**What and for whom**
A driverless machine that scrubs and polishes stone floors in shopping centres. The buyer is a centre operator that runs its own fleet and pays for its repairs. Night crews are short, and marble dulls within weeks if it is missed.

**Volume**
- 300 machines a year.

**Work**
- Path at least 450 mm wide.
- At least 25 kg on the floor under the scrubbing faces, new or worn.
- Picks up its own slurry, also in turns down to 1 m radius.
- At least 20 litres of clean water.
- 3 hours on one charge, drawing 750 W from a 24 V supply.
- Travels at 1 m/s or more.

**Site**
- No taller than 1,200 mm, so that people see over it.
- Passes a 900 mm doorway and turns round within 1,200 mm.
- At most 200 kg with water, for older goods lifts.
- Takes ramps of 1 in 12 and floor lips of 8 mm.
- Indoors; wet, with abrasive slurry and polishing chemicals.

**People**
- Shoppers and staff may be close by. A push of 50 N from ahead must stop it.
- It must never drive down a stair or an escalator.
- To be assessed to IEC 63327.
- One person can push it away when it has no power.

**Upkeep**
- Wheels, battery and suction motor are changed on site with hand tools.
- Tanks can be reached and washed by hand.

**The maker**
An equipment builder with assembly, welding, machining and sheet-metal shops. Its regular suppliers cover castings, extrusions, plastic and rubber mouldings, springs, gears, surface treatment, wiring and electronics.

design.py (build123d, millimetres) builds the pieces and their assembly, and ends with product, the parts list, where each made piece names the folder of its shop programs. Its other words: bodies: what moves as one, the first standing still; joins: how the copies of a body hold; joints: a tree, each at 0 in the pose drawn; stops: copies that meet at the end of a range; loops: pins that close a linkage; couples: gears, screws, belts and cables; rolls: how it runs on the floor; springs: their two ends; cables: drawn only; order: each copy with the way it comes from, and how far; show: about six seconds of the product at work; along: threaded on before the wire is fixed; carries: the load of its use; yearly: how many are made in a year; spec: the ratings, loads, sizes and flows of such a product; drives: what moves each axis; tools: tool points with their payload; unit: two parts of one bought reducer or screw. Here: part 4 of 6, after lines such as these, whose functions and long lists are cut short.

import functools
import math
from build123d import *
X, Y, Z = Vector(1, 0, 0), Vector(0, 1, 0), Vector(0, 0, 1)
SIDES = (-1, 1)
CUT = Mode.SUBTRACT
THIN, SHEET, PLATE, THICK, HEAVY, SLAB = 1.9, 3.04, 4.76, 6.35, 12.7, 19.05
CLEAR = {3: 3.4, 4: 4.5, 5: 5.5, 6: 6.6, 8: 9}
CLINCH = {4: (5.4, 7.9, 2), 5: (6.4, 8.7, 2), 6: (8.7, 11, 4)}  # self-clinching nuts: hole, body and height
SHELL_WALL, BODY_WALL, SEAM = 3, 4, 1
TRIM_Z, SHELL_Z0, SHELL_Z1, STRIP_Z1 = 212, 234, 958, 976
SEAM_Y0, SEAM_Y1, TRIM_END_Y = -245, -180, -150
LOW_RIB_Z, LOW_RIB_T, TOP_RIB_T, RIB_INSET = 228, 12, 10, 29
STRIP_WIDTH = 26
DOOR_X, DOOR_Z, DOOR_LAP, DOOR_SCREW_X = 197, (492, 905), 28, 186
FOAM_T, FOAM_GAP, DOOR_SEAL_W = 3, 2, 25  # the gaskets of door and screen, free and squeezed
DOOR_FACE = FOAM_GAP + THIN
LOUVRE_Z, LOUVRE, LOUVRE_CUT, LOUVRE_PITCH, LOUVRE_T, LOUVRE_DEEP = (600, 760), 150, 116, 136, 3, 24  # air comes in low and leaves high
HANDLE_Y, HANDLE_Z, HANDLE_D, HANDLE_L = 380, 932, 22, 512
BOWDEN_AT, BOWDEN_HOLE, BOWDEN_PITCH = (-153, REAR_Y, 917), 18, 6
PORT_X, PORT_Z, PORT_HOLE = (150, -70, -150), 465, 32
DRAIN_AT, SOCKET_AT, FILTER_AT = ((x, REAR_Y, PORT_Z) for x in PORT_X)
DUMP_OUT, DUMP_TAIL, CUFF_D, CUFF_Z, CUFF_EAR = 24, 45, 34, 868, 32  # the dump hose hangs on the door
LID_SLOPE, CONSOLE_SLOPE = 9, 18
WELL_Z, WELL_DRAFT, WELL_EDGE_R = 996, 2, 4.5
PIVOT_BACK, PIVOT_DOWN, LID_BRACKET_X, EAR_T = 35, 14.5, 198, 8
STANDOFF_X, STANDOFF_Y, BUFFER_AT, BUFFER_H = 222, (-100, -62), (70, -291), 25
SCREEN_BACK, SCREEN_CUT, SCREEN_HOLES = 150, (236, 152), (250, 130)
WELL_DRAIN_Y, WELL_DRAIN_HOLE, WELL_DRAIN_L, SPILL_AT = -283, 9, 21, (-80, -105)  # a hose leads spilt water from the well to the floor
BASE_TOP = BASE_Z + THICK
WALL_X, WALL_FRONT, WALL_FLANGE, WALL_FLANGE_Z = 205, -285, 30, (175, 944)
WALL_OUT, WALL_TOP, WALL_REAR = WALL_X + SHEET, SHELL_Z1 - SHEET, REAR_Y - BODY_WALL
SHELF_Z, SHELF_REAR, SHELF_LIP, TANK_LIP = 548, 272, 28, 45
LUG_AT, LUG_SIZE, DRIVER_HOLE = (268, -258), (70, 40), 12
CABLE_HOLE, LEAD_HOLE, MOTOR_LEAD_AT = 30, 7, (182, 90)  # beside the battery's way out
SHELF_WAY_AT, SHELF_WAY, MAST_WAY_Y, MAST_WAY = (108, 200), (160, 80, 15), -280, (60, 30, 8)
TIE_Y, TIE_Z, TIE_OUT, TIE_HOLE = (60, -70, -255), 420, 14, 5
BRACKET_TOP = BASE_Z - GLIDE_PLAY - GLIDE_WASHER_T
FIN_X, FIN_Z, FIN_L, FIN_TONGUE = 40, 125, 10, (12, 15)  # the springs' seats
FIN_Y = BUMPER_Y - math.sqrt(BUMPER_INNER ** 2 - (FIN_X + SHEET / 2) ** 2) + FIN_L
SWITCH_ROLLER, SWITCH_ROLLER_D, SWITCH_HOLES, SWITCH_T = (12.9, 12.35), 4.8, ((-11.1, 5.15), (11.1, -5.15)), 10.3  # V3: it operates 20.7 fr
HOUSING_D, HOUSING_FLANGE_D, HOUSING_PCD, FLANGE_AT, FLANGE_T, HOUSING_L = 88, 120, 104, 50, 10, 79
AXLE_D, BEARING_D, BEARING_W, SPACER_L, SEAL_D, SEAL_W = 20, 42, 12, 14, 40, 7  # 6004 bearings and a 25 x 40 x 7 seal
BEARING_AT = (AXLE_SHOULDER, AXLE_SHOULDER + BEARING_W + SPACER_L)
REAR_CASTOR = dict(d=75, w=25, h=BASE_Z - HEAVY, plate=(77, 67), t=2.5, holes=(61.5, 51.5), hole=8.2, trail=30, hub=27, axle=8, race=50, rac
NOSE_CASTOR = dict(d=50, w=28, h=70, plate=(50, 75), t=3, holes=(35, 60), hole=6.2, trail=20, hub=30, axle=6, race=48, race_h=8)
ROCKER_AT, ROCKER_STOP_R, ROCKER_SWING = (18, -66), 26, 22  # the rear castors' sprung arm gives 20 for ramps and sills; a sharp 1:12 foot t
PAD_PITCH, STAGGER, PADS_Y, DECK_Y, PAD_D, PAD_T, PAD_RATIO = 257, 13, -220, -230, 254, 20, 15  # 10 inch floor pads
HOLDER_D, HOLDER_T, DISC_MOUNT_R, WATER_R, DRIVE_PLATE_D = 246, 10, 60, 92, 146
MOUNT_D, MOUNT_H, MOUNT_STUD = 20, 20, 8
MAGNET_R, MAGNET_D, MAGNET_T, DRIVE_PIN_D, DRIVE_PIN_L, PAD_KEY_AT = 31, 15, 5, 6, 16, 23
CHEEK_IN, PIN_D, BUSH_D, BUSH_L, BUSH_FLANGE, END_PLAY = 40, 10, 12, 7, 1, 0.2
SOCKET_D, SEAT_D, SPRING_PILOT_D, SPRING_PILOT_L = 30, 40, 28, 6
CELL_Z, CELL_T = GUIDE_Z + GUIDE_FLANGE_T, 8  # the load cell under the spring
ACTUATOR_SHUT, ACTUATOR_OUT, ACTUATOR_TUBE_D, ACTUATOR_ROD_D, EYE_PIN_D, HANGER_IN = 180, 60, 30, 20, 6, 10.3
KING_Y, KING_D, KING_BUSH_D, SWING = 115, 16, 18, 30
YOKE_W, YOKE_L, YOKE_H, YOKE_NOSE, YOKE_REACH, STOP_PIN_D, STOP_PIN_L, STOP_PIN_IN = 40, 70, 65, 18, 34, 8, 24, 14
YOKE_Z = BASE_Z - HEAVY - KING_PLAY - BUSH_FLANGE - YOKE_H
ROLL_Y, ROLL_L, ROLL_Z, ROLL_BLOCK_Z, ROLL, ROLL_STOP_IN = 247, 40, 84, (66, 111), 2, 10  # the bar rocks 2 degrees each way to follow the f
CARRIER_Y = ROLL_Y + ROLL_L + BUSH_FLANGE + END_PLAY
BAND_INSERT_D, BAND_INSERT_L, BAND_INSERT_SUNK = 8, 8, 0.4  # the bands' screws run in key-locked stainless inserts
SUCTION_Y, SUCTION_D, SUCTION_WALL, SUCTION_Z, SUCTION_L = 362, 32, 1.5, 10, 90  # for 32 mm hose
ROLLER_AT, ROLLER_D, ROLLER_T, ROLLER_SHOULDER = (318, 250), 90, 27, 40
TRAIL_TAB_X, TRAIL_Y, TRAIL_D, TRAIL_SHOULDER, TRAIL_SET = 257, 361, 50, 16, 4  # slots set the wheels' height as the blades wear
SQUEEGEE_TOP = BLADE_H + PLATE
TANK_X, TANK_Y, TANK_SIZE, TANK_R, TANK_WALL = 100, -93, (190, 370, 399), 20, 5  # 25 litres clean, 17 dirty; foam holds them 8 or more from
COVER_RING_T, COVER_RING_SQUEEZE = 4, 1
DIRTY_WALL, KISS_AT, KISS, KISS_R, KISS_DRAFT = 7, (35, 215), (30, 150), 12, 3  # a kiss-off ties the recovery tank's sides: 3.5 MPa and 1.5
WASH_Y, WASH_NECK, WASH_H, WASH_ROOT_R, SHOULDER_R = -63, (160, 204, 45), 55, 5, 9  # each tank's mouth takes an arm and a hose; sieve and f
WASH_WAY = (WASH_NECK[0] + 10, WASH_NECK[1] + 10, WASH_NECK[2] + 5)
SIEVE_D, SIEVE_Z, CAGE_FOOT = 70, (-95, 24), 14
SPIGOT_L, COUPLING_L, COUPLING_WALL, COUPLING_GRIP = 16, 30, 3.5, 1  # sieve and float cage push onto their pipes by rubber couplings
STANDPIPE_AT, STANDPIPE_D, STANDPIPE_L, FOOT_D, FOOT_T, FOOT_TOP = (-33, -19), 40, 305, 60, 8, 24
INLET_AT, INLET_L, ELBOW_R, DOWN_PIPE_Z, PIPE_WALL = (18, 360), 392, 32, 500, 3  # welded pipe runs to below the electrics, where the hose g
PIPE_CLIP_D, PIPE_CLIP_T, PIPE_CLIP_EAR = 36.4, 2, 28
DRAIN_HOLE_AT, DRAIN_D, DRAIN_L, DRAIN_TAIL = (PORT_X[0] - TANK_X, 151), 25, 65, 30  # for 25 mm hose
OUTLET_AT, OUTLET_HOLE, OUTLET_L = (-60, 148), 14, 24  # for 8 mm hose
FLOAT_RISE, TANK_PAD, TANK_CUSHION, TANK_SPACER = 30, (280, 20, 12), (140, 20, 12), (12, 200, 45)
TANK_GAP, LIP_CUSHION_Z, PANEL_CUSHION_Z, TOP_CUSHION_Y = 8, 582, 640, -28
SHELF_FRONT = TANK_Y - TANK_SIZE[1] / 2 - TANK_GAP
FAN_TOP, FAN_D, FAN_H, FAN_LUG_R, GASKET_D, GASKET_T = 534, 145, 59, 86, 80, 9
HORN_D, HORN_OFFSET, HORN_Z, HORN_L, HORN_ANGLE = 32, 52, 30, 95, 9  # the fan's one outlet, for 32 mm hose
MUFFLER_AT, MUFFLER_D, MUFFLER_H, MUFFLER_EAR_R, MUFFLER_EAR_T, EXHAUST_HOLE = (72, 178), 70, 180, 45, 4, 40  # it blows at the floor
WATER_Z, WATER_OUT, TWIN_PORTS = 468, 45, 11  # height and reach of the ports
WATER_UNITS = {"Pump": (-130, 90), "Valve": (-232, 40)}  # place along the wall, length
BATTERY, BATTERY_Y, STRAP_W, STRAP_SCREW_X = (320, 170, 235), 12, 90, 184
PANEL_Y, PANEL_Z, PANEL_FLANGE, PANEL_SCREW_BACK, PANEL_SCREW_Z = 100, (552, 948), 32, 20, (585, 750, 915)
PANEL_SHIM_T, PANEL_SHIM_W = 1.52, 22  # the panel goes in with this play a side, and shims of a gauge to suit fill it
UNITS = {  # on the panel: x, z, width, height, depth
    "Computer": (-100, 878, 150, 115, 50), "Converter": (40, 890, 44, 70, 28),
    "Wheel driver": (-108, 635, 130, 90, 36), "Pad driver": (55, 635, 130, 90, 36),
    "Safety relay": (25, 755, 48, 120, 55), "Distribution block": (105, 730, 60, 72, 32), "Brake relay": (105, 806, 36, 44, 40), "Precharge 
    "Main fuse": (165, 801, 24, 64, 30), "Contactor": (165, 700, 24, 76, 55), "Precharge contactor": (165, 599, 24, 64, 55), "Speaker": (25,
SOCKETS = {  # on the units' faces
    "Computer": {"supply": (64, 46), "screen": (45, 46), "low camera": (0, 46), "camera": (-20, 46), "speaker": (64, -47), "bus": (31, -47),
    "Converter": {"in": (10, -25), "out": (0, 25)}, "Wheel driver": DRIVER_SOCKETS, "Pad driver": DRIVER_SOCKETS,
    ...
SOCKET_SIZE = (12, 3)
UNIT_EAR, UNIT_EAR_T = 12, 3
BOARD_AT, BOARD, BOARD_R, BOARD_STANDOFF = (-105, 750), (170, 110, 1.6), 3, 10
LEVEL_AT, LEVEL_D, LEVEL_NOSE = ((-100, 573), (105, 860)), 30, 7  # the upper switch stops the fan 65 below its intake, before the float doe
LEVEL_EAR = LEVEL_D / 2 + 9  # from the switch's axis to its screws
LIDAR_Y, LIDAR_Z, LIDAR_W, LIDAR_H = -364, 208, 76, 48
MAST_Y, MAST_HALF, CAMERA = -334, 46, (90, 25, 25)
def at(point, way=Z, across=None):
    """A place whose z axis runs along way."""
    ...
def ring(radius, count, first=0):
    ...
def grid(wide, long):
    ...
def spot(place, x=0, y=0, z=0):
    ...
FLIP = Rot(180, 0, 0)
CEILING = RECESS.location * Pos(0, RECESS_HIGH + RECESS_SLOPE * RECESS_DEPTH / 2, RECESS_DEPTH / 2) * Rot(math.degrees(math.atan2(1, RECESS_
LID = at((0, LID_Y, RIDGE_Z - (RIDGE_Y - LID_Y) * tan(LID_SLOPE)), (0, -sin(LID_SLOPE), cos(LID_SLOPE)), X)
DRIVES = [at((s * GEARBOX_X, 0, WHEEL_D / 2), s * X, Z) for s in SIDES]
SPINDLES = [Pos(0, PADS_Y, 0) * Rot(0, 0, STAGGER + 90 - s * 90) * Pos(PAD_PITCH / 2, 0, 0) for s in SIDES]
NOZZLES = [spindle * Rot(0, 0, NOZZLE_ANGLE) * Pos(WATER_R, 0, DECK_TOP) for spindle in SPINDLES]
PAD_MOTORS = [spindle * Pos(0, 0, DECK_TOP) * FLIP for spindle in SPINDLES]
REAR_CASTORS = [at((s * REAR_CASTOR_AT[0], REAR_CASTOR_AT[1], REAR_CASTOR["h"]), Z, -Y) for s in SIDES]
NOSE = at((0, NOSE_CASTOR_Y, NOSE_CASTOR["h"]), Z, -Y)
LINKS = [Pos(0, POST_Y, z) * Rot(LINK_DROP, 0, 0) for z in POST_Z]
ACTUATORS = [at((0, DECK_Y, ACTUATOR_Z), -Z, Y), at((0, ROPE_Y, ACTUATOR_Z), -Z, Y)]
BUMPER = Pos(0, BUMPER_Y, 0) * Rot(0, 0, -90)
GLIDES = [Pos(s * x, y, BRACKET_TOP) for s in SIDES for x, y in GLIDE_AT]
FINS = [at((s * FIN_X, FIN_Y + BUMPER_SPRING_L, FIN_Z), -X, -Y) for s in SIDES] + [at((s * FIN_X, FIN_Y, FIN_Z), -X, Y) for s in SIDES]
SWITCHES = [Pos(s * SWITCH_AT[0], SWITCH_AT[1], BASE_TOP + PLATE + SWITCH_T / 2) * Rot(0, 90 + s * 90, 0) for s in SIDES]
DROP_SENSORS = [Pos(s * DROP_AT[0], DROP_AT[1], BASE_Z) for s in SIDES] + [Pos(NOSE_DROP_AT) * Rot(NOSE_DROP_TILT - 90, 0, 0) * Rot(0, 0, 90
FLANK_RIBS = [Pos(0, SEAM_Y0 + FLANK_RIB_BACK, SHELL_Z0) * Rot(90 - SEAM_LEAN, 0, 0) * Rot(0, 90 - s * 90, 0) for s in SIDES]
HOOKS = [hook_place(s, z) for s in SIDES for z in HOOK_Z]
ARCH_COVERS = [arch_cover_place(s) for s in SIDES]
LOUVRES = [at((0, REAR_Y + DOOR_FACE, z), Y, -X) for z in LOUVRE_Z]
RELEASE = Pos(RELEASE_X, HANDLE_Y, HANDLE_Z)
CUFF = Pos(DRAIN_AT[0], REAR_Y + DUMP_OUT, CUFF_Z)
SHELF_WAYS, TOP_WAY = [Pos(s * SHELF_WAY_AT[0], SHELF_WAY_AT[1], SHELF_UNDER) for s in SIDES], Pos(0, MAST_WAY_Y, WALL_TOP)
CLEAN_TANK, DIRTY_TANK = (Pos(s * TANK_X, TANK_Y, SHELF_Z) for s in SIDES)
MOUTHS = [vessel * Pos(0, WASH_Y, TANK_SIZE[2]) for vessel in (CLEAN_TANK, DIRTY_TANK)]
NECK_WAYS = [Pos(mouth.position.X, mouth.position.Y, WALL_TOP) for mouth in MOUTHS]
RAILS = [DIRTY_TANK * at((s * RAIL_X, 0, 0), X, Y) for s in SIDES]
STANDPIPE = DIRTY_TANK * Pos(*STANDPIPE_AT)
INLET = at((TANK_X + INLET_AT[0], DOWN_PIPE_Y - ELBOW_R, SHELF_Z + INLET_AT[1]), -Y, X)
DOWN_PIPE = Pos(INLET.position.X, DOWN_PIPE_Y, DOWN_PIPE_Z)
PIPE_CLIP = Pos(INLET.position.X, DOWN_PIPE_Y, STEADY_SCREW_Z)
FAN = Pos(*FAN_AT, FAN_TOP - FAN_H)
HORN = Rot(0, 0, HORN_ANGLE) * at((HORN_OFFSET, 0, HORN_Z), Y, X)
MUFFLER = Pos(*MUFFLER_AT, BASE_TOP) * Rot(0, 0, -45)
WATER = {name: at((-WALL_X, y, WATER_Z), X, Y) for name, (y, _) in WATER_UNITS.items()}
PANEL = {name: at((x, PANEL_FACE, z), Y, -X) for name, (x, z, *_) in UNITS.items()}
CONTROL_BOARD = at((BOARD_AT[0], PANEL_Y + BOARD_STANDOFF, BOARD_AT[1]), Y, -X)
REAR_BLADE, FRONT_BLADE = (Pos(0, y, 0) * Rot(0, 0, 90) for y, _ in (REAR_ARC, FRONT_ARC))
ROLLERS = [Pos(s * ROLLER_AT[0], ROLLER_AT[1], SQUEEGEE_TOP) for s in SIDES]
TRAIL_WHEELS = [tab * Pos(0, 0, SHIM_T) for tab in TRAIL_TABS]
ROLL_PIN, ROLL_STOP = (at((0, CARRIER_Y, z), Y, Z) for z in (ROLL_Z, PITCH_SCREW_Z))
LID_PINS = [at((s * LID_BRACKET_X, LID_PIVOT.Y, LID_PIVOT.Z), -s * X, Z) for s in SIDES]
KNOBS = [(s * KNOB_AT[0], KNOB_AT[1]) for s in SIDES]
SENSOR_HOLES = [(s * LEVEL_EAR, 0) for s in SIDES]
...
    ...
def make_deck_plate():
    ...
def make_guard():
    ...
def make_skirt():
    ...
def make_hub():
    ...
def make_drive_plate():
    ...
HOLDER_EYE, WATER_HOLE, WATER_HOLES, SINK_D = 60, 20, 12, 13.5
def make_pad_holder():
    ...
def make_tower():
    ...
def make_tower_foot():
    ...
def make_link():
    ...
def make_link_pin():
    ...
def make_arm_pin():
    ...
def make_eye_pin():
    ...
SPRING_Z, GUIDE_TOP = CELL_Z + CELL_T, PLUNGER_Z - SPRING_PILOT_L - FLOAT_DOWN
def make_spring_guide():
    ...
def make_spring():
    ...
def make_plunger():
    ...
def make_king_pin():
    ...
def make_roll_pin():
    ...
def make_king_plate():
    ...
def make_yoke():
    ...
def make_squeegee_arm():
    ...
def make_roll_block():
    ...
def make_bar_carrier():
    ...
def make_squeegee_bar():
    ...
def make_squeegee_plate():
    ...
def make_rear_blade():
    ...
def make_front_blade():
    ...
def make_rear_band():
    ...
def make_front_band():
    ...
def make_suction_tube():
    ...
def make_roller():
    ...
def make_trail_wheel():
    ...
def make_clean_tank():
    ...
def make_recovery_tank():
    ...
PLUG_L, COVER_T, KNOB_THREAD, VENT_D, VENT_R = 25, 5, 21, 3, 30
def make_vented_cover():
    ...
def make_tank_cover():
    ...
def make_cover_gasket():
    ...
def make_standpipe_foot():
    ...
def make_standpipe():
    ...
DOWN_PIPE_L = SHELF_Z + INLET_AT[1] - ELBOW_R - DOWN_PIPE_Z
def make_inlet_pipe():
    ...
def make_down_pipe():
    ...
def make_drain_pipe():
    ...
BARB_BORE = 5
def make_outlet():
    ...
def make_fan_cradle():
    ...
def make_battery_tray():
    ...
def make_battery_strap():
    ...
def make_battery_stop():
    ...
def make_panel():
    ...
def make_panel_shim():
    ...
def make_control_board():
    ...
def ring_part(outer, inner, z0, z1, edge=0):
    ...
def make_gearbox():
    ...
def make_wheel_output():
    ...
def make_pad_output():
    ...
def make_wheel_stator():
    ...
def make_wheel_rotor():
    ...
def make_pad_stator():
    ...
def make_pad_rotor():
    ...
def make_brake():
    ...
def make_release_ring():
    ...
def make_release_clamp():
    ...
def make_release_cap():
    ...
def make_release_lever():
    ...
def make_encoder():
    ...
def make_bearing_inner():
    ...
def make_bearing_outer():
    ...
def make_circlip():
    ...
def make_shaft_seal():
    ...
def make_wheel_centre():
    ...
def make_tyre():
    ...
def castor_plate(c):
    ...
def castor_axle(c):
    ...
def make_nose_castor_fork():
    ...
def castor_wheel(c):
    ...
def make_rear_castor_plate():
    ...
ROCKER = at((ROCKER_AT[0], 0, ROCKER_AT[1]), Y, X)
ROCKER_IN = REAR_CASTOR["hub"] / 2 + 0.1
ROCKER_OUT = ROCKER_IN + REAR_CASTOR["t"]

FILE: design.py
def make_rear_castor_fork():
    (x, z), t, race = ROCKER_AT, REAR_CASTOR["t"], REAR_CASTOR["race"]
    crown, inner = -t - REAR_CASTOR["race_h"], ROCKER_OUT + 0.1
    with BuildPart() as fork:
        plate([(race / 2 - 6, crown), (6 - race / 2, crown), (x - 12, z - 11, 8), (x + 12, z - 11, 8), (x + 20, z + 34, 10)], FRONT_VIEW, -inner - t, inner + t)
        block(-100, 100, -inner, inner, -100, crown - t, mode=CUT)
        disc(race, crown - t, crown)
        disc(10.1, crown - t, crown, mode=CUT)
        disc(REAR_CASTOR["axle"], -inner - t - 2, inner + t + 2, [ROCKER])
        with BuildSketch(FRONT_VIEW):
            SlotArc(Edge.make_circle(ROCKER_STOP_R, Plane((x, z, 0)), 90 - ROCKER_SWING, 90), 6.04)  # ends the arm's travel
        extrude(amount=inner + t, both=True, mode=CUT)
    return fork.part


def make_rear_castor_arm():
    (x, z), axle = ROCKER_AT, castor_axle(REAR_CASTOR)
    u, v = axle.position.X, axle.position.Z
    with BuildPart() as arm:
        plate([(u - 16, v + 2, 7), (u + 2, v - 14, 7), (x + 13, z - 6, 9), (x + 7, z + ROCKER_STOP_R + 10, 5), (x - 5, z + ROCKER_STOP_R + 10, 5)], FRONT_VIEW, -ROCKER_OUT, ROCKER_OUT)
        block(-100, 100, -ROCKER_IN, ROCKER_IN, -200, 0, mode=CUT)
        disc(28, -ROCKER_IN, ROCKER_IN, [ROCKER])  # holds the spring
        disc(REAR_CASTOR["axle"] + 0.1, -ROCKER_OUT, ROCKER_OUT, [ROCKER], CUT)
        disc(6, -ROCKER_OUT - 3, ROCKER_OUT + 3, [Pos(0, 0, ROCKER_STOP_R) * ROCKER])
        disc(REAR_CASTOR["axle"], -ROCKER_OUT - 2, ROCKER_OUT + 2, [axle])
    return arm.part


def make_rear_castor_wheel():
    return castor_wheel(REAR_CASTOR)


def make_nose_castor_plate():
    return castor_plate(NOSE_CASTOR)


def make_nose_castor_wheel():
    return castor_wheel(NOSE_CASTOR)


def make_actuator_case():
    with BuildPart() as case:
        plate(oblong(-10, 10, -10, 22, 9), FRONT_VIEW, -10, 10)
        block(-58, 20, -20, 20, 16, 45, 19)
        disc(38, 45, 115, [(-38, 0)])  # motor
        disc(ACTUATOR_TUBE_D, 45, ACTUATOR_SHUT - 20)
        disc(ACTUATOR_ROD_D + 0.1, 46, ACTUATOR_SHUT, mode=CUT)
        disc(EYE_PIN_D + 0.05, -10, 10, [at((0, 0, 0), Y)], CUT)
    return case.part


def make_actuator_rod():
    eye = ACTUATOR_SHUT + ACTUATOR_OUT
    with BuildPart() as rod:
        turned([(0, 46 + ACTUATOR_OUT), (ACTUATOR_ROD_D, 46 + ACTUATOR_OUT), (ACTUATOR_ROD_D, eye + 9, 1.5), (0, eye + 9)])
        disc(EYE_PIN_D + 0.05, -10, 10, [at((0, 0, eye), Y)], CUT)
    return rod.part


def flanged_bush(bore, outer, length, flange):
    with BuildPart() as bush:
        turned([(bore + 0.03, BUSH_FLANGE), (flange, BUSH_FLANGE), (flange, 0), (outer, 0), (outer, BUSH_FLANGE - length, 0.3), (bore + 0.03, BUSH_FLANGE - length)])
    return bush.part


def make_pivot_bush():
    return flanged_bush(PIN_D, BUSH_D, BUSH_L, 18)


def make_king_bush():
    return flanged_bush(KING_D, KING_BUSH_D, 12, 24)


HOOK_T = 1.5


def make_hook_sheet():
    with BuildPart() as sheet:
        disc(HOLDER_D, PAD_T - HOOK_T, PAD_T)
        disc(85, 0, PAD_T, mode=CUT)
        disc(WATER_HOLE, 0, PAD_T, ring(WATER_R, WATER_HOLES), CUT)
    return sheet.part


def make_pad():
    return ring_part(PAD_D, 85, 0, PAD_T - HOOK_T)


def barb(length, place, d=7):
    disc(d, 0, length, [place])
    disc(d + 1.5, length - 6, length - 3, [place])


def make_nozzle():
    with BuildPart() as nozzle:
        disc(6, -THICK, 0)
        hexagon(10, 0, 6)
        barb(22, Pos())
        disc(3, 2 - THICK, 22, mode=CUT)
        disc(1, -THICK, 0, mode=CUT)  # equal jets behind check valves share the water between the pads
    return nozzle.part


def make_fan():
    with BuildPart() as fan:
        turned([(0, -60), (84, -60, 4), (84, 0), (FAN_D, 0), (FAN_D, FAN_H, 8), (40, FAN_H), (40, FAN_H - 12), (0, FAN_H - 12)])
        for k in range(3):
            plate(oblong(0, FAN_LUG_R + 10, -10, 10, 9), Plane(Rot(0, 0, 120 * k)), 0, 3)
        disc(CLEAR[6], 0, 3, ring(FAN_LUG_R, 3), CUT)
        disc(HORN_D, 0, HORN_L, [HORN])
        disc(HORN_D - 3, 40, HORN_L, [HORN], CUT)  # all the air from the tank leaves here
    return fan.part


def make_muffler():
    with BuildPart() as muffler:
        bore, top = HORN_D - 3, MUFFLER_H + 25
        turned([(bore, -14), (EXHAUST_HOLE - 1, -14, 1), (EXHAUST_HOLE - 1, 0), (MUFFLER_D, 0), (MUFFLER_D, MUFFLER_H, 6), (HORN_D, MUFFLER_H), (HORN_D, top, 0.5), (bore, top)])
        slot(Pos(), 16, MUFFLER_EAR_R, 0, MUFFLER_EAR_T, Mode.ADD)
        disc(bore, 0, MUFFLER_EAR_T, mode=CUT)
        disc(CLEAR[5], 0, MUFFLER_EAR_T, [(s * MUFFLER_EAR_R, 0) for s in SIDES], CUT)
    return muffler.part


def make_fan_gasket():
    return ring_part(GASKET_D, 44, FAN_H, FAN_H + GASKET_T)


def water_unit(name, d, rear_barbs, front_barbs):
    half = WATER_UNITS[name][1] / 2
    with BuildPart() as unit:
        block(-12, 12, -43, 43, 0, UNIT_EAR_T, 5)
        block(-12, 12, -14, 14, 0, WATER_OUT)
        disc(d, -half, half, [at((0, 0, WATER_OUT), X)])
        for s, barbs in zip(SIDES, (front_barbs, rear_barbs)):
            for z in barbs:
                barb(12, at((s * half, 0, WATER_OUT + z), s * X))
        disc(CLEAR[4], 0, UNIT_EAR_T, [(0, s * 36) for s in SIDES], CUT)
    return unit.part


def make_pump():
    return water_unit("Pump", 56, (0,), (0,))


def make_valve():
    return water_unit("Valve", 40, (0,), (-TWIN_PORTS, TWIN_PORTS))


def make_sieve():
    (low, high), side = SIEVE_Z, [at((0, SIEVE_D / 2, 0), Y)]
    with BuildPart() as sieve:
        turned([(0, low), (SIEVE_D, low, 6), (SIEVE_D, high), (0, high)])
        disc(SUCTION_D, -8, SPIGOT_L, side)
        turned([(0, low + 1), (SIEVE_D - 2, low + 1, 5.5), (SIEVE_D - 2, high), (0, high)], CUT)
        disc(SUCTION_D - 2 * PIPE_WALL, -10, SPIGOT_L, side, CUT)
    return sieve.part


def make_float_cage():
    end = -CAGE_FOOT - SPIGOT_L
    with BuildPart() as cage:
        turned([(34, end), (STANDPIPE_D, end), (STANDPIPE_D, -CAGE_FOOT), (56, -CAGE_FOOT), (56, -11), (45, -11), (45, 63), (56, 63), (56, 67, 2), (0, 67), (0, 63), (34, 63)])
        for place in radial(Pos(), 22, range(0, 360, 90), 51):
            plate(oblong(-10, 10, -9, 9, 3), Plane(place), -8, 1, CUT)  # the risen float covers these
    return cage.part


def coupling(d):
    return ring_part(d - COUPLING_GRIP + 2 * COUPLING_WALL, d - COUPLING_GRIP, -COUPLING_L / 2, COUPLING_L / 2)


def make_sieve_coupling():
    return coupling(SUCTION_D)


def make_float_coupling():
    return coupling(STANDPIPE_D)


def make_float():
    return ring_part(57, 45.2, -11, 63 - FLOAT_RISE, 1)


def foam_strip(long, wide, t):
    with BuildPart() as strip:
        plate(centred(long, wide), Plane.XY, 0, t)
    return strip.part


def make_tank_pad():
    return foam_strip(*TANK_PAD)


def make_tank_cushion():
    return foam_strip(*TANK_CUSHION)


def make_tank_spacer():
    return foam_strip(*TANK_SPACER)


def make_wash_seal():
    with BuildPart() as seal:  # pushed on the edge of the well's opening; its lip is bent 0.5 by the neck
        plate(centred(*WASH_WAY, 4), Plane.XY, -SHELL_WALL - 1.5, 1.5)
        plate(centred(*WASH_WAY, 4), Plane.XY, -SHELL_WALL, 0, CUT)
        plate(centred(*WASH_WAY), Plane.XY, -SHELL_WALL, 0)
        plate(centred(*WASH_WAY, -1.5), Plane.XY, -SHELL_WALL - 1.5, 0, CUT)
        plate(centred(*WASH_NECK, -0.5), Plane.XY, 0, 1.5, CUT)
    return seal.part


def pipe_bend(d, radius):
    with BuildSketch() as bore:
        Circle(d / 2)
        Circle(d / 2 - PIPE_WALL, mode=CUT)
    return revolve(bore.sketch, axis=Axis((0, -radius, 0), X), revolution_arc=90, mode=Mode.PRIVATE)


def make_elbow():
    return pipe_bend(SUCTION_D, ELBOW_R)


DRAIN_BEND_R = SHELF_Z + DIRTY_WALL - DRAIN_L - 2 - PORT_Z


def make_drain_bend():
    tail = [at((0, -DRAIN_BEND_R, DRAIN_BEND_R), -Y)]
    with BuildPart() as bend:
        add(pipe_bend(DRAIN_D, DRAIN_BEND_R))
        turned([(DRAIN_D - 2 * PIPE_WALL, 0), (DRAIN_D + 6, 0, 1), (DRAIN_D + 6, -20), (DRAIN_D - COUPLING_GRIP, -20), (DRAIN_D - COUPLING_GRIP, -2), (DRAIN_D - 2 * PIPE_WALL, -2)])
        disc(DRAIN_D, 0, DRAIN_TAIL, tail)
        disc(DRAIN_D - 2 * PIPE_WALL, 0, DRAIN_TAIL, tail, CUT)
    return bend.part


def make_drain_clip():
    with BuildPart() as clip:
        disc(DRAIN_D + 7.4, -16, -7)
        block(DRAIN_D / 2 + 3, DRAIN_D / 2 + 12, -10, 10, -16, -7, 2)
        disc(DRAIN_D + 6, -16, -7, mode=CUT)
    return clip.part


def make_pipe_clip():
    back = -PIPE_CLIP_D / 2
    with BuildPart() as clip:
        disc(PIPE_CLIP_D, -6, 6)
        block(0, PIPE_CLIP_EAR + 6, back, back + PIPE_CLIP_T, -6, 6)
        disc(PIPE_CLIP_D - 2 * PIPE_CLIP_T, -6, 6, mode=CUT)
        disc(CLEAR[5], back, 0, [at((PIPE_CLIP_EAR, 0, 0), Y)], CUT)
    return clip.part


def make_well_drain():
    with BuildPart() as drain:
        turned([(0, 0.8), (16, 0.8, 0.6), (16, 0), (WELL_DRAIN_HOLE - 0.1, 0), (WELL_DRAIN_HOLE - 0.1, -SHELL_WALL), (0, -SHELL_WALL)])
        barb(WELL_DRAIN_L, FLIP)
        disc(BARB_BORE, -WELL_DRAIN_L, 1, mode=CUT)
    return drain.part


def port(cap, tail_d, tail_l):
    """A fitting that goes through a wall from outside, under its cap."""
    with BuildPart() as fitting:
        turned([(0, cap), (36, cap, 2), (36, 4), (44, 4, 1), (44, 0), (PORT_HOLE - 0.2, 0), (PORT_HOLE - 0.2, -16), (tail_d, -16), (tail_d, -tail_l), (0, -tail_l)])
    return fitting.part


def make_drain_elbow():
    rising = [at((0, 0, DUMP_OUT), -Y)]
    with BuildPart() as elbow:
        add(port(DUMP_OUT + 16, DRAIN_D, 44))
        disc(DRAIN_D, 0, DUMP_TAIL, rising)
        disc(DRAIN_D - 4, 0, DUMP_TAIL, rising, CUT)
        disc(DRAIN_D - 4, -44, DUMP_OUT + 11, mode=CUT)
    return elbow.part


def make_dump_cuff():
    with BuildPart() as cuff:
        turned([(0, -35), (CUFF_D, -35, 1), (CUFF_D, 7), (CUFF_D + 4, 7), (CUFF_D + 4, 32, 2), (0, 32)])
    return cuff.part


def make_cuff_clip():
    back = DOOR_FACE - DUMP_OUT
    with BuildPart() as clip:
        disc(CUFF_D + 3, -7, 7)
        block(-CUFF_EAR - 7, 8, back, back + UNIT_EAR_T, -7, 7)
        block(-5, 5, back, 0, -7, 7)
        disc(CUFF_D, -7, 7, mode=CUT)
        block(0.8 - CUFF_D / 2, CUFF_D / 2 - 0.8, 0, CUFF_D, -7, 7, mode=CUT)
        disc(CLEAR[4], back, 0, [at((-CUFF_EAR, 0, 0), Y)], CUT)
    return clip.part


def make_louvre():
    half, slats = LOUVRE_CUT / 2 + 2, range(-58, 40, 16)
    with BuildPart() as louvre:  # the slats shed spray outward; what passes them runs down a baffle and out over the sill
        plate(centred(LOUVRE, LOUVRE, 6), Plane.XY, 0, LOUVRE_T)
        block(-half, half, -half, half, LOUVRE_T, LOUVRE_DEEP, 3)
        plate([(2 - half, LOUVRE_DEEP), (8 - half, 2), (half - 24, 2), (half - 24, 0), (half - 2, 0), (half - 2, 8), (half - 20, 8), (half - 20, LOUVRE_DEEP)], SIDE_VIEW, 2 - half, half - 2, CUT)
        for v in slats[1:]:
            plate([(v - 6, LOUVRE_DEEP), (v - 3, LOUVRE_DEEP), (v + 17, 10), (v + 14, 10)], SIDE_VIEW, -half, half)
        disc(CLEAR[4], 0, LOUVRE_T, grid(LOUVRE_PITCH, LOUVRE_PITCH), CUT)
    return louvre.part


FILTER_PORTS = 7


def make_filter():
    with BuildPart() as water_filter:
        add(port(16, 28, 24))
        turned([(0, 14), (44, 14), (44, 56, 5), (0, 56)])  # the bowl unscrews from outside, and drains the clean tank
        for s in SIDES:
            barb(12, Pos(0, s * FILTER_PORTS, -24) * FLIP)
    return water_filter.part


def make_charge_socket():
    return port(12, 26, 36)


def ring_nut(thread, flats, height):
    with BuildPart() as nut:
        hexagon(flats, -height, 0)
        disc(thread, -height, 0, mode=CUT)
    return nut.part


def make_port_nut():
    return ring_nut(PORT_HOLE - 0.2, 41, 6)


TERMINALS = [(x, BATTERY[1] / 2 - 20) for x in (45, -5, -45, 90)]  # plus, minus, the charging port and the remote switch


def make_battery():
    with BuildPart() as battery:
        block(*(s * size / 2 for size in BATTERY[:2] for s in SIDES), 0, BATTERY[2])
        fillet(battery.edges(), 5)
        disc(22, BATTERY[2], BATTERY[2] + 10, TERMINALS)
    return battery.part


def panel_unit(name):
    wide, high, deep = UNITS[name][2:]
    with BuildPart() as unit:
        block(-wide / 2, wide / 2, -high / 2, high / 2, 0, deep, 3)
        ear = max(y for _, y in unit_holes(name)) + 8
        block(-wide / 2 - UNIT_EAR, wide / 2 + UNIT_EAR, -ear, ear, 0, UNIT_EAR_T, 4)
        disc(CLEAR[4], 0, UNIT_EAR_T, unit_holes(name), CUT)
        for x, z in SOCKETS[name].values():
            disc(SOCKET_SIZE[0], deep - SOCKET_SIZE[1], deep, [(-x, z)], CUT)
            block(-x - 1, 1 - x, z, z + SOCKET_SIZE[0] / 2 + 1.5, deep - SOCKET_SIZE[1], deep, mode=CUT)  # keys the plug
        if wide > 100:
            with Locations((0, 0, deep)), GridLocations(12, 0, wide // 12 - 1, 1):
                Box(6, high - 42, 16, mode=CUT)  # cooling fins
    return unit.part


def make_computer():
    return panel_unit("Computer")


def make_converter():
    return panel_unit("Converter")


def make_motor_driver():
    return panel_unit("Wheel driver")


def make_safety_relay():
    return panel_unit("Safety relay")


def make_distribution_block():
    return panel_unit("Distribution block")


def make_main_fuse():
    return panel_unit("Main fuse")


def make_contactor():
    return panel_unit("Contactor")


def make_precharge_contactor():
    return panel_unit("Precharge contactor")


def make_precharge_relay():
    return panel_unit("Precharge relay")


def make_brake_relay():
    return panel_unit("Brake relay")


def make_speaker():
    return panel_unit("Speaker")


def make_level_sensor():
    with BuildPart() as sensor:
        block(-LEVEL_EAR - 6, LEVEL_EAR + 6, -9, 9, 0, UNIT_EAR_T, 6)
        disc(LEVEL_D, -LEVEL_NOSE, 12)
        disc(CLEAR[4], 0, UNIT_EAR_T, SENSOR_HOLES, CUT)
    return sensor.part


def make_load_cell():
    return ring_part(SEAT_D, SPRING_PILOT_D + 0.3, 0, CELL_T, 0.5)


def make_lidar():
    with BuildPart() as lidar:
        block(-LIDAR_W / 2, LIDAR_W / 2, -LIDAR_W / 2, LIDAR_W / 2, 0, LIDAR_H, 8)
        turned([(0, 0), (70, 0), (62, -32, 3), (0, -32)])  # the beam leaves through this dark hood
        disc(4, -6, 0, [at((x, LIDAR_W / 2, LIDAR_H / 2 + z), Y) for x, z in grid(50, 24)], CUT)
    return lidar.part


def make_camera():
    wide, high, deep = CAMERA
    with BuildPart() as camera:
        block(-wide / 2, wide / 2, -high / 2, high / 2, 0, deep, high / 2)
        disc(9, deep - 0.5, deep, [(x, 0) for x in (-32, -18, 0, 32)], CUT)
        disc(3, -4, 0, [place for s in SIDES for place in (Pos(s * 22.5, 0, 0) * FLIP, at((s * 22.5, -high / 2, deep / 2), -Y))], CUT)
    return camera.part


def make_bumper_switch():
    half, v = SWITCH_T / 2, SWITCH_ROLLER[1]
    with BuildPart() as switch:  # its lever is drawn pressed in
        block(-13.9, 13.9, -7.95, 7.95, -half, half, 2)
        plate([(-12, 7), (-11, 7), (-11, 8.6), (14.3, v - 3.1), (14.3, v), (11.5, v), (11.5, v - 2.7), (-12, 9)], Plane.XY, -2.15, 2.15)
        disc(SWITCH_ROLLER_D, -1.65, 1.65, [SWITCH_ROLLER])
        disc(3.1, -half, half, SWITCH_HOLES, CUT)
    return switch.part


def make_drop_sensor():
    with BuildPart() as sensor:
        block(-8, 8, -15, 15, -18, 0, 3)
        disc(6, -18, -17.5, [(0, s * 5) for s in SIDES], CUT)
        disc(4, -7, 0, [(0, s * 10) for s in SIDES], CUT)
    return sensor.part


def make_light_tape():
    level = (SHELL_Z1 + STRIP_Z1) / 2
    with BuildPart() as tape:
        course(level, STRIP_WIDTH, level - 5, level + 5)
        course(level, STRIP_WIDTH + 2, 900, 1000, CUT)
        block(-400, 400, SEAM_Y1 - 10, 400, 900, 1000, mode=CUT)
    return tape.part


def make_screen():
    with BuildPart() as screen:
        block(*(s * (size / 2 + 15) for size in SCREEN_CUT for s in SIDES), 0, 7, 8)
        block(*(s * (size / 2 - 1) for size in SCREEN_CUT for s in SIDES), -24, 0, 7)
        block(-111, 111, -63, 63, 6.5, 7, mode=CUT)
        disc(4, 0, 6, grid(*SCREEN_HOLES), CUT)
    return screen.part


def make_screen_seal():
    with BuildPart() as seal:
        block(*(s * (size / 2 + 15) for size in SCREEN_CUT for s in SIDES), -FOAM_T, 0, 8)
        block(*(s * size / 2 for size in SCREEN_CUT for s in SIDES), -FOAM_T, 0, 7, CUT)
        disc(CLEAR[4], -FOAM_T, 0, grid(*SCREEN_HOLES), CUT)
    return seal.part


def make_stop_body():
    with BuildPart() as body:
        turned([(0, -1), (18.2, -1), (18.2, 11), (29.5, 11, 1), (29.5, 0), (22, 0), (22, -13), (0, -13)])
    return body.part


def make_stop_head():
    with BuildPart() as head:
        revolve(outline([(0, 5), (9, 5), (9, 20), (20, 20, 1.5), (20, 39, 9.5), (0, 39)], Plane.XZ), Axis.Z)
    return head.part


def make_key_switch():
    with BuildPart() as body:
        turned([(0, 9), (30, 9, 1.5), (30, 0), (22, 0), (22, -13), (0, -13)])
        plate([(-4, 8), (4, 8), (4, 14), (11, 18, 4), (11, 34, 8), (-11, 34, 8), (-11, 18, 4), (-4, 14)], FRONT_VIEW, -1.2, 1.2)
    return body.part


def make_button_nut():
    return ring_nut(22, 27, 6)


def make_contact_block():
    with BuildPart() as contacts:
        block(-15, 15, -15, 15, -19, -13, 2)
        block(-10, 10, -19, 19, -47, -19)
    return contacts.part


def make_handle():
    feet = [at((s * DOOR_SCREW_X, HANDLE_Y, HANDLE_Z), Y) for s in SIDES]
    with BuildPart() as handle:
        disc(HANDLE_D, -HANDLE_L / 2, HANDLE_L / 2, [at((0, HANDLE_Y, HANDLE_Z), X)])
        fillet(handle.edges().filter_by(GeomType.CIRCLE), 4)
        disc(HANDLE_D - 4, WALL_REAR - HANDLE_Y, 0, feet)
        disc(CLEAR[6], WALL_REAR - HANDLE_Y, 0, feet, CUT)
        disc(11, 0, HANDLE_D, feet, CUT)
    return handle.part


# Standard parts

def screw(d, length, head, height, key, button=False):
    with BuildPart() as part:
        top = [(head, 0.15 * height), (0.85 * head, 0.55 * height), (0.45 * head, height)] if button else [(head, height, 0.08 * d)]
        turned([(0, -length), (d, -length, 0.1 * d), (d, 0), (head, 0), *top, (0, height)])
        hexagon(key, 0.45 * height, height, CUT)
    return part.part


CAP_HEADS, BUTTON_HEADS = {3: (5.5, 3, 2.5), 6: (10, 6, 5)}, {4: (7.6, 2.2, 2.5), 5: (9.5, 2.75, 3), 6: (10.5, 3.3, 4), 8: (14, 4.4, 5)}


def make_cap_screw(d, length):
    return screw(d, length, *CAP_HEADS[d])


def make_button_screw(d, length):
    return screw(d, length, *BUTTON_HEADS[d], button=True)


def make_countersunk_screw(d, length):
    with BuildPart() as part:
        turned([(0, -length), (d, -length, 0.1 * d), (d, -0.62 * d), (2.24 * d, 0), (0, 0)])
        hexagon(BUTTON_HEADS[d][2], -0.42 * d, 0, CUT)
    return part.part


def make_shoulder_screw(shoulder):
    with BuildPart() as part:
        turned([(0, -11), (6, -11, 0.6), (6, -2.6), (4.6, -2), (4.6, 0), (7.98, 0), (7.98, shoulder), (13, shoulder), (13, shoulder + 5.5, 0.6), (0, shoulder + 5.5)])
        hexagon(4, shoulder + 2.2, shoulder + 5.5, CUT)
    return part.part


def make_nut(d, flats, height, collar):
    with BuildPart() as nut:
        hexagon(flats, 0, height)
        disc(*collar)
        disc(d, -1, 2 * height, mode=CUT)
    return nut.part


def make_washer(bore, outer, t):
    return ring_part(outer, bore, 0, t)


def make_e_clip(groove, outer, t):
    with BuildPart() as clip:
        disc(outer, 0, t)
        disc(groove, 0, t, mode=CUT)
        plate([(0, -0.41 * groove), (0.6 * groove, -0.41 * groove), (outer, -0.6 * groove), (outer, 0.6 * groove), (0.6 * groove, 0.41 * groove), (0, 0.41 * groove)], Plane.XY, 0, t, CUT)
    return clip.part


def make_dowel(d, length):
    with BuildPart() as dowel:
        turned([(0, 0), (d, 0, 0.1 * d), (d, length, 0.1 * d), (0, length)])
    return dowel.part


def make_magnet():
    with BuildPart() as magnet:
        turned([(0, 0), (MAGNET_D, 0, 0.2), (MAGNET_D, MAGNET_T, 0.2), (0, MAGNET_T)])
    return magnet.part


def make_rubber_mount():
    with BuildPart() as mount:
        turned([(0, -MOUNT_STUD), (6, -MOUNT_STUD, 0.6), (6, 0), (MOUNT_D, 0), (MOUNT_D, MOUNT_H), (6, MOUNT_H), (6, MOUNT_H - MOUNT_STUD), (0, MOUNT_H - MOUNT_STUD)])
    return mount.part


def make_lid_stop():
    with BuildPart() as stop:
        turned([(0, -12), (6, -12, 0.6), (6, 0), (MOUNT_D, 0), (MOUNT_D, BUFFER_H, 1), (0, BUFFER_H)])
    return stop.part


STANDOFF_L = WELL_Z - SHELL_WALL - SHELL_Z1


def make_hood_standoff():
    with BuildPart() as standoff:
        hexagon(10, 0, STANDOFF_L)
        disc(6, -10, 0)
        disc(6, STANDOFF_L - 12, STANDOFF_L, mode=CUT)
    return standoff.part


def make_board_standoff():
    return ring_part(4.2, 3, 0, BOARD_STANDOFF)


def make_clinch_nut(d):
    shank, body, height = CLINCH[d]
    with BuildPart() as nut:
        turned([(d, -0.9), (shank, -0.9), (shank, 0), (body, 0), (body, height), (d, height)])
    return nut.part


def make_insert():
    return ring_part(6, 5, -8, 0)


def make_band_insert():
    return ring_part(BAND_INSERT_D, 5, -BAND_INSERT_L, 0)


def grommet(hole, bore, t):
    with BuildPart() as rubber:
        turned([(bore, -2), (hole + 5, -2, 1), (hole + 5, 0), (hole, 0), (hole, t), (hole + 5, t), (hole + 5, t + 2, 1), (bore, t + 2)])
    return rubber.part


def make_grommet():
    return grommet(CABLE_HOLE, 24, THICK)


def make_body_grommet():
    return grommet(BOWDEN_HOLE, 12, BODY_WALL)


def make_lead_sleeve():
    with BuildPart() as sleeve:
        turned([(4.5, -6), (LEAD_HOLE, -6), (LEAD_HOLE, 0), (9, 0), (9, 1), (4.5, 1)])
    return sleeve.part


def make_edge_guard(way):
    with BuildPart() as guard:
        plate(centred(*way, 3), Plane.XY, -1.2, SHEET + 1.2)
        plate(centred(*way, 3), Plane.XY, 0, SHEET, CUT)
        plate(centred(*way), Plane.XY, 0, SHEET)
        plate(centred(*way, -1.2), Plane.XY, -2, SHEET + 2, CUT)
    return guard.part


def make_cable_tie():
    loop = [at((0, 0, TIE_OUT), Y)]
    with BuildPart() as tie:
        turned([(0, 0), (TIE_HOLE - 0.2, 0), (TIE_HOLE - 0.2, -SHEET), (TIE_HOLE + 1, -SHEET), (TIE_HOLE - 1.5, -SHEET - 4), (0, -SHEET - 4)])
        block(-1.1, 1.1, -4, 4, -SHEET - 4, 0, mode=CUT)  # lets the barbs close
        block(-5, 5, -4, 4, 0, 5, 1)
        disc(22.6, -2.4, 2.4, loop)
        disc(20, -4, 4, loop, CUT)
    return tie.part


def make_star_knob():
    with BuildPart() as knob:
        turned([(0, -20), (8, -20, 0.8), (8, 0), (14, 0), (16, 13), (40, 15), (40, 26, 3), (0, 26)])
        disc(11, 13, 26, ring(21.5, 7), CUT)
    return knob.part


# Places of the pieces that stand in more than one list

HERE = Pos()

WHEEL_STATORS, PAD_STATORS = [d * Rot(0, 0, s * 90) for s, d in zip(SIDES, DRIVES)], [m * Rot(0, 0, -90) for m in PAD_MOTORS]
BEARINGS = [d * Pos(0, 0, z) for d in DRIVES for z in BEARING_AT]
BATTERY_AT = Pos(0, BATTERY_Y, BASE_TOP + THIN)
PORTS = [at(point, Y, X) for point in (DRAIN_AT, SOCKET_AT, FILTER_AT)]
OUTLET, DRAIN_PIPE = CLEAN_TANK * Pos(*OUTLET_AT), DIRTY_TANK * Pos(*DRAIN_HOLE_AT, DIRTY_WALL - DRAIN_L)
DRAIN_BEND, SIEVE = DRAIN_PIPE * Pos(0, 0, -2) * FLIP, Pos(spot(INLET, 0, 0, INLET_L + SPIGOT_L + SIEVE_D / 2))
CAGE = STANDPIPE * Pos(0, 0, STANDPIPE_L + SPIGOT_L + CAGE_FOOT)
COVERS = raised(MOUTHS, WASH_H + COVER_RING_T - COVER_RING_SQUEEZE)
CUSHIONS = [place for s in SIDES for place in (Pos(s * TANK_X, TOP_CUSHION_Y, WALL_TOP) * FLIP, at((s * TANK_X, SHELF_FRONT, LIP_CUSHION_Z), Y, X), at((s * TANK_X, PANEL_Y, PANEL_CUSHION_Z), -Y, X))]


def copies(piece, where):
    return [place * piece for place in where]


if __name__ == "__main__":
    assembly = Compound(children=[
        HERE * make_base_plate(),  # Base plate-1
        HERE * make_nose_beam(),  # Nose beam-1
        HERE * make_apron(),  # Apron-1
        HERE * make_left_wall(),  # Left wall-1
        HERE * make_right_wall(),  # Right wall-1
        HERE * make_shelf(),  # Shelf-1
        *copies(make_tank_rail(), RAILS),  # Tank rail
        *copies(make_wheel_cheek(), DRIVES),  # Wheel cheek
        *copies(make_castor_pad(), REAR_CASTORS),  # Castor pad
        NOSE * Pos(0, 0, HEAVY) * make_nose_column(),  # Nose column-1
        NOSE * make_nose_pad(),  # Nose pad-1
        HERE * make_king_plate(),  # King plate-1
        HERE * make_link_post(),  # Link post-1
        *copies(make_hanger(), [pin * end * Pos(0, 0, HANGER_IN) for pin in EYE_PINS[1:] for end in (FLIP, HERE)]),  # Hanger
        *copies(make_shell_lug(), [Pos(s * LUG_AT[0], LUG_AT[1], LOW_RIB_Z) * Rot(0, 0, 90 - s * 90) for s in SIDES]),  # Shell lug
        *copies(make_flank_rib(), FLANK_RIBS),  # Flank rib
        HERE * make_top_plate(),  # Top plate-1
        HERE * make_actuator_steady(),  # Actuator steady-1
        HERE * make_front_shell(),  # Front shell-1
        HERE * make_trim(),  # Trim-1
        HERE * make_low_rib(),  # Low rib-1
        HERE * make_top_rib(),  # Top rib-1
        UPPER_PANE * make_upper_pane(),  # Upper pane-1
        CEILING * make_lower_pane(),  # Lower pane-1
        HERE * make_light_strip(),  # Light strip-1
        HERE * make_light_tape(),  # Light tape-1
        HERE * make_rear_body(),  # Rear body-1
        *copies(make_flank_hook(), HOOKS),  # Flank hook
        at(BOWDEN_AT, -Y) * make_body_grommet(),  # Body grommet-1
        HERE * make_rear_door(),  # Rear door-1
        HERE * make_door_seal(),  # Door seal-1
        *copies(make_louvre(), LOUVRES),  # Louvre
        HERE * make_battery_hatch(),  # Battery hatch-1
        *copies(make_arch_cover(), ARCH_COVERS),  # Arch cover
        HERE * make_handle(),  # Handle-1
        RELEASE * make_release_clamp(),  # Release clamp-1
        RELEASE * make_release_cap(),  # Release cap-1
        RELEASE * make_release_lever(),  # Release lever-1
        HERE * make_hood(),  # Hood-1
        HERE * make_hood_rib(),  # Hood rib-1
        Pos(0, WELL_DRAIN_Y, WELL_Z) * make_well_drain(),  # Well drain-1
        LID * make_lid(),  # Lid-1
        *copies(make_lid_ear(), [Pos(spot(pin, 0, 0, EAR_AT + EAR_T / 2)) * Rot(LID_SLOPE, 0, 0) for pin in LID_PINS]),  # Lid ear
        HERE * make_left_lid_bracket(),  # Left lid bracket-1
        HERE * make_right_lid_bracket(),  # Right lid bracket-1
        *copies(make_shoulder_screw(12), LID_PINS),  # Lid pivot
        *copies(make_lid_stop(), [Pos(*p, WELL_Z) for p in BUFFERS]),  # Lid stop
        BUMPER * make_bumper_strip(),  # Bumper strip-1
        BUMPER * make_bumper_facing(),  # Bumper facing-1
        *copies(make_bumper_bracket(), [Pos(0, 0, BRACKET_TOP - PLATE / 2) * Rot(0, 90 - s * 90, 0) for s in SIDES]),  # Bumper bracket
        *copies(make_bumper_glide(), GLIDES),  # Bumper glide
        *copies(make_glide_washer(), GLIDES),  # Glide washer
        *copies(make_spring_fin(), FINS),  # Spring fin
        *copies(make_bumper_spring(), [at((s * FIN_X, FIN_Y, FIN_Z), Y) for s in SIDES]),  # Bumper spring
        *copies(make_bumper_switch(), SWITCHES),  # Bumper switch
        *copies(make_switch_plate(), [Pos(0, 0, BASE_TOP + PLATE / 2) * Rot(0, 90 - s * 90, 0) for s in SIDES]),  # Switch plate
        *copies(make_drop_sensor(), DROP_SENSORS),  # Drop sensor
        *copies(make_axle_housing(), DRIVES),  # Axle housing
        *copies(make_axle(), DRIVES),  # Axle
        *copies(make_bearing_inner(), BEARINGS),  # Bearing inner ring
        *copies(make_bearing_outer(), BEARINGS),  # Bearing outer ring
        *copies(make_axle_spacer(), [b * Pos(0, 0, BEARING_W) for b in BEARINGS]),  # Axle spacer
        *copies(make_circlip(), [d * Pos(0, 0, BEARING_AT[0] - CIRCLIP_GROOVE[1]) for d in DRIVES]),  # Circlip
        *copies(make_shaft_seal(), [d * Pos(0, 0, HOUSING_L - SEAL_W) for d in DRIVES]),  # Shaft seal
        *copies(make_gearbox(), DRIVES),  # Wheel gearbox
        *copies(make_wheel_output(), DRIVES),  # Wheel output
        *copies(make_wheel_stator(), WHEEL_STATORS),  # Wheel stator
        *copies(make_wheel_rotor(), DRIVES),  # Wheel rotor
        *copies(make_brake(), WHEEL_STATORS),  # Brake
        *copies(make_release_ring(), WHEEL_STATORS),  # Release ring
        *copies(make_encoder(), DRIVES),  # Encoder
        *copies(make_wheel_centre(), DRIVES),  # Wheel centre
        *copies(make_tyre(), DRIVES),  # Tyre
        *copies(make_rear_castor_plate(), REAR_CASTORS),  # Rear castor plate
        *copies(make_rear_castor_fork(), REAR_CASTORS),  # Rear castor fork
        *copies(make_rear_castor_arm(), REAR_CASTORS),  # Rear castor arm
        *copies(make_rear_castor_wheel(), [c * castor_axle(REAR_CASTOR) for c in REAR_CASTORS]),  # Rear castor wheel
        NOSE * make_nose_castor_plate(),  # Nose castor plate-1
        NOSE * make_nose_castor_fork(),  # Nose castor fork-1
        NOSE * castor_axle(NOSE_CASTOR) * make_nose_castor_wheel(),  # Nose castor wheel-1
        HERE * make_deck_plate(),  # Deck plate-1
        *copies(make_guard(), SPINDLES),  # Guard
        *copies(make_skirt(), SPINDLES),  # Skirt
        *copies(make_nozzle(), NOZZLES),  # Nozzle
        *copies(make_gearbox(), PAD_MOTORS),  # Pad gearbox
        *copies(make_pad_output(), PAD_MOTORS),  # Pad output
        *copies(make_pad_stator(), PAD_STATORS),  # Pad stator
        *copies(make_pad_rotor(), PAD_MOTORS),  # Pad rotor
        *copies(make_hub(), SPINDLES),  # Hub
        *copies(make_drive_plate(), SPINDLES),  # Drive plate
        *copies(make_pad_holder(), SPINDLES),  # Pad holder
        *copies(make_hook_sheet(), SPINDLES),  # Hook sheet
        *copies(make_pad(), SPINDLES),  # Pad
        HERE * make_tower(),  # Tower-1
        HERE * make_tower_foot(),  # Tower foot-1
        *copies(make_link(), LINKS),  # Link
        *copies(make_link_pin(), LINK_PINS),  # Link pin
        Pos(0, DECK_Y, CELL_Z) * make_load_cell(),  # Load cell-1
        Pos(0, DECK_Y, 0) * make_spring_guide(),  # Spring guide-1
        Pos(0, DECK_Y, SPRING_Z) * make_spring(),  # Spring-1
        Pos(0, DECK_Y, 0) * make_plunger(),  # Plunger-1
        *copies(make_actuator_case(), ACTUATORS),  # Actuator case
        *copies(make_actuator_rod(), ACTUATORS),  # Actuator rod
        *copies(make_eye_pin(), EYE_PINS),  # Eye pin
        Pos(0, KING_Y, 0) * make_king_pin(),  # King pin-1
        HERE * make_yoke(),  # Yoke-1
        Pos(0, KING_Y + YOKE_REACH, YOKE_Z + YOKE_H - STOP_PIN_IN) * make_dowel(STOP_PIN_D, STOP_PIN_L),  # Stop pin-1
        ARM_PIN * make_arm_pin(),  # Arm pin-1
        HERE * make_squeegee_arm(),  # Squeegee arm-1
        HERE * make_roll_block(),  # Roll block-1
        ROLL_PIN * make_roll_pin(),  # Roll pin-1
        ROLL_STOP * Pos(0, 0, ROLL_Y + ROLL_L - ROLL_STOP_IN - CARRIER_Y) * make_dowel(DRIVE_PIN_D, DRIVE_PIN_L),  # Roll stop-1
        HERE * make_bar_carrier(),  # Bar carrier-1
        *copies(make_star_knob(), [Pos(*p, SQUEEGEE_TOP + PLATE) for p in KNOBS] + raised(COVERS, COVER_T)),  # Star knob
        HERE * make_squeegee_plate(),  # Squeegee plate-1
        Pos(0, SUCTION_Y, SUCTION_Z) * make_suction_tube(),  # Suction tube-1
        HERE * make_squeegee_bar(),  # Squeegee bar-1
        REAR_BLADE * make_rear_blade(),  # Rear blade-1
        REAR_BLADE * make_rear_band(),  # Rear band-1
        FRONT_BLADE * make_front_blade(),  # Front blade-1
        FRONT_BLADE * make_front_band(),  # Front band-1
        *copies(make_roller(), ROLLERS),  # Roller
        *copies(make_shoulder_screw(ROLLER_SHOULDER), ROLLERS),  # Roller axle
        *copies(make_trail_wheel(), TRAIL_WHEELS),  # Trail wheel
        *copies(make_shoulder_screw(TRAIL_SHOULDER), TRAIL_WHEELS),  # Trail axle
        CLEAN_TANK * make_clean_tank(),  # Clean tank-1
        DIRTY_TANK * make_recovery_tank(),  # Recovery tank-1
        COVERS[0] * make_vented_cover(),  # Vented cover-1
        COVERS[1] * make_tank_cover(),  # Tank cover-1
        *copies(make_cover_gasket(), COVERS),  # Cover gasket
        SIEVE * make_sieve(),  # Sieve-1
        INLET * Pos(0, 0, INLET_L) * make_sieve_coupling(),  # Sieve coupling-1
        STANDPIPE * make_standpipe_foot(),  # Standpipe foot-1
        STANDPIPE * make_standpipe(),  # Standpipe-1
        CAGE * make_float_cage(),  # Float cage-1
        CAGE * make_float(),  # Float-1
        STANDPIPE * Pos(0, 0, STANDPIPE_L) * make_float_coupling(),  # Float coupling-1
        *copies(make_tank_pad(), [at((s * WALL_X, TANK_Y, SHELF_Z + 32), -s * X, Y) for s in SIDES]),  # Tank pad
        Pos(0, TANK_Y, SHELF_Z) * make_tank_spacer(),  # Tank spacer-1
        *copies(make_tank_cushion(), CUSHIONS),  # Tank cushion
        *copies(make_wash_seal(), raised(NECK_WAYS, WELL_Z - WALL_TOP)),  # Wash seal
        *copies(make_edge_guard(WASH_WAY), NECK_WAYS),  # Wash edge guard
        *copies(make_edge_guard(SHELF_WAY), SHELF_WAYS),  # Shelf edge guard
        TOP_WAY * make_edge_guard(MAST_WAY),  # Top edge guard-1
        INLET * make_inlet_pipe(),  # Inlet pipe-1
        DOWN_PIPE * Pos(0, 0, DOWN_PIPE_L) * make_elbow(),  # Elbow-1
        DOWN_PIPE * make_down_pipe(),  # Down pipe-1
        PIPE_CLIP * make_pipe_clip(),  # Pipe clip-1
        DRAIN_PIPE * make_drain_pipe(),  # Drain pipe-1
        DRAIN_BEND * make_drain_bend(),  # Drain bend-1
        DRAIN_BEND * make_drain_clip(),  # Drain clip-1
        OUTLET * make_outlet(),  # Outlet-1
        PORTS[0] * make_drain_elbow(),  # Drain elbow-1
        CUFF * make_dump_cuff(),  # Dump cuff-1
        CUFF * make_cuff_clip(),  # Cuff clip-1
        PORTS[1] * make_charge_socket(),  # Charge socket-1
        *copies(make_port_nut(), [p * Pos(0, 0, -BODY_WALL) for p in PORTS]),  # Port nut
        HERE * make_fan_cradle(),  # Fan cradle-1
        FAN * make_fan(),  # Vacuum motor-1
        FAN * make_fan_gasket(),  # Fan gasket-1
        MUFFLER * make_muffler(),  # Muffler-1
        PORTS[2] * make_filter(),  # Filter-1
        WATER["Pump"] * make_pump(),  # Pump-1
        WATER["Valve"] * make_valve(),  # Valve-1
        HERE * make_battery_tray(),  # Battery tray-1
        BATTERY_AT * make_battery(),  # Battery-1
        HERE * make_battery_strap(),  # Battery strap-1
        HERE * make_battery_stop(),  # Battery stop-1
        HERE * make_panel(),  # Panel-1
        *copies(make_panel_shim(), [Pos(s * (WALL_X - PANEL_SHIM_T / 2), 0, 0) for s in SIDES]),  # Panel shim
        CONTROL_BOARD * make_control_board(),  # Control board-1
        PANEL["Computer"] * make_computer(),  # Computer-1
        PANEL["Converter"] * make_converter(),  # Converter-1
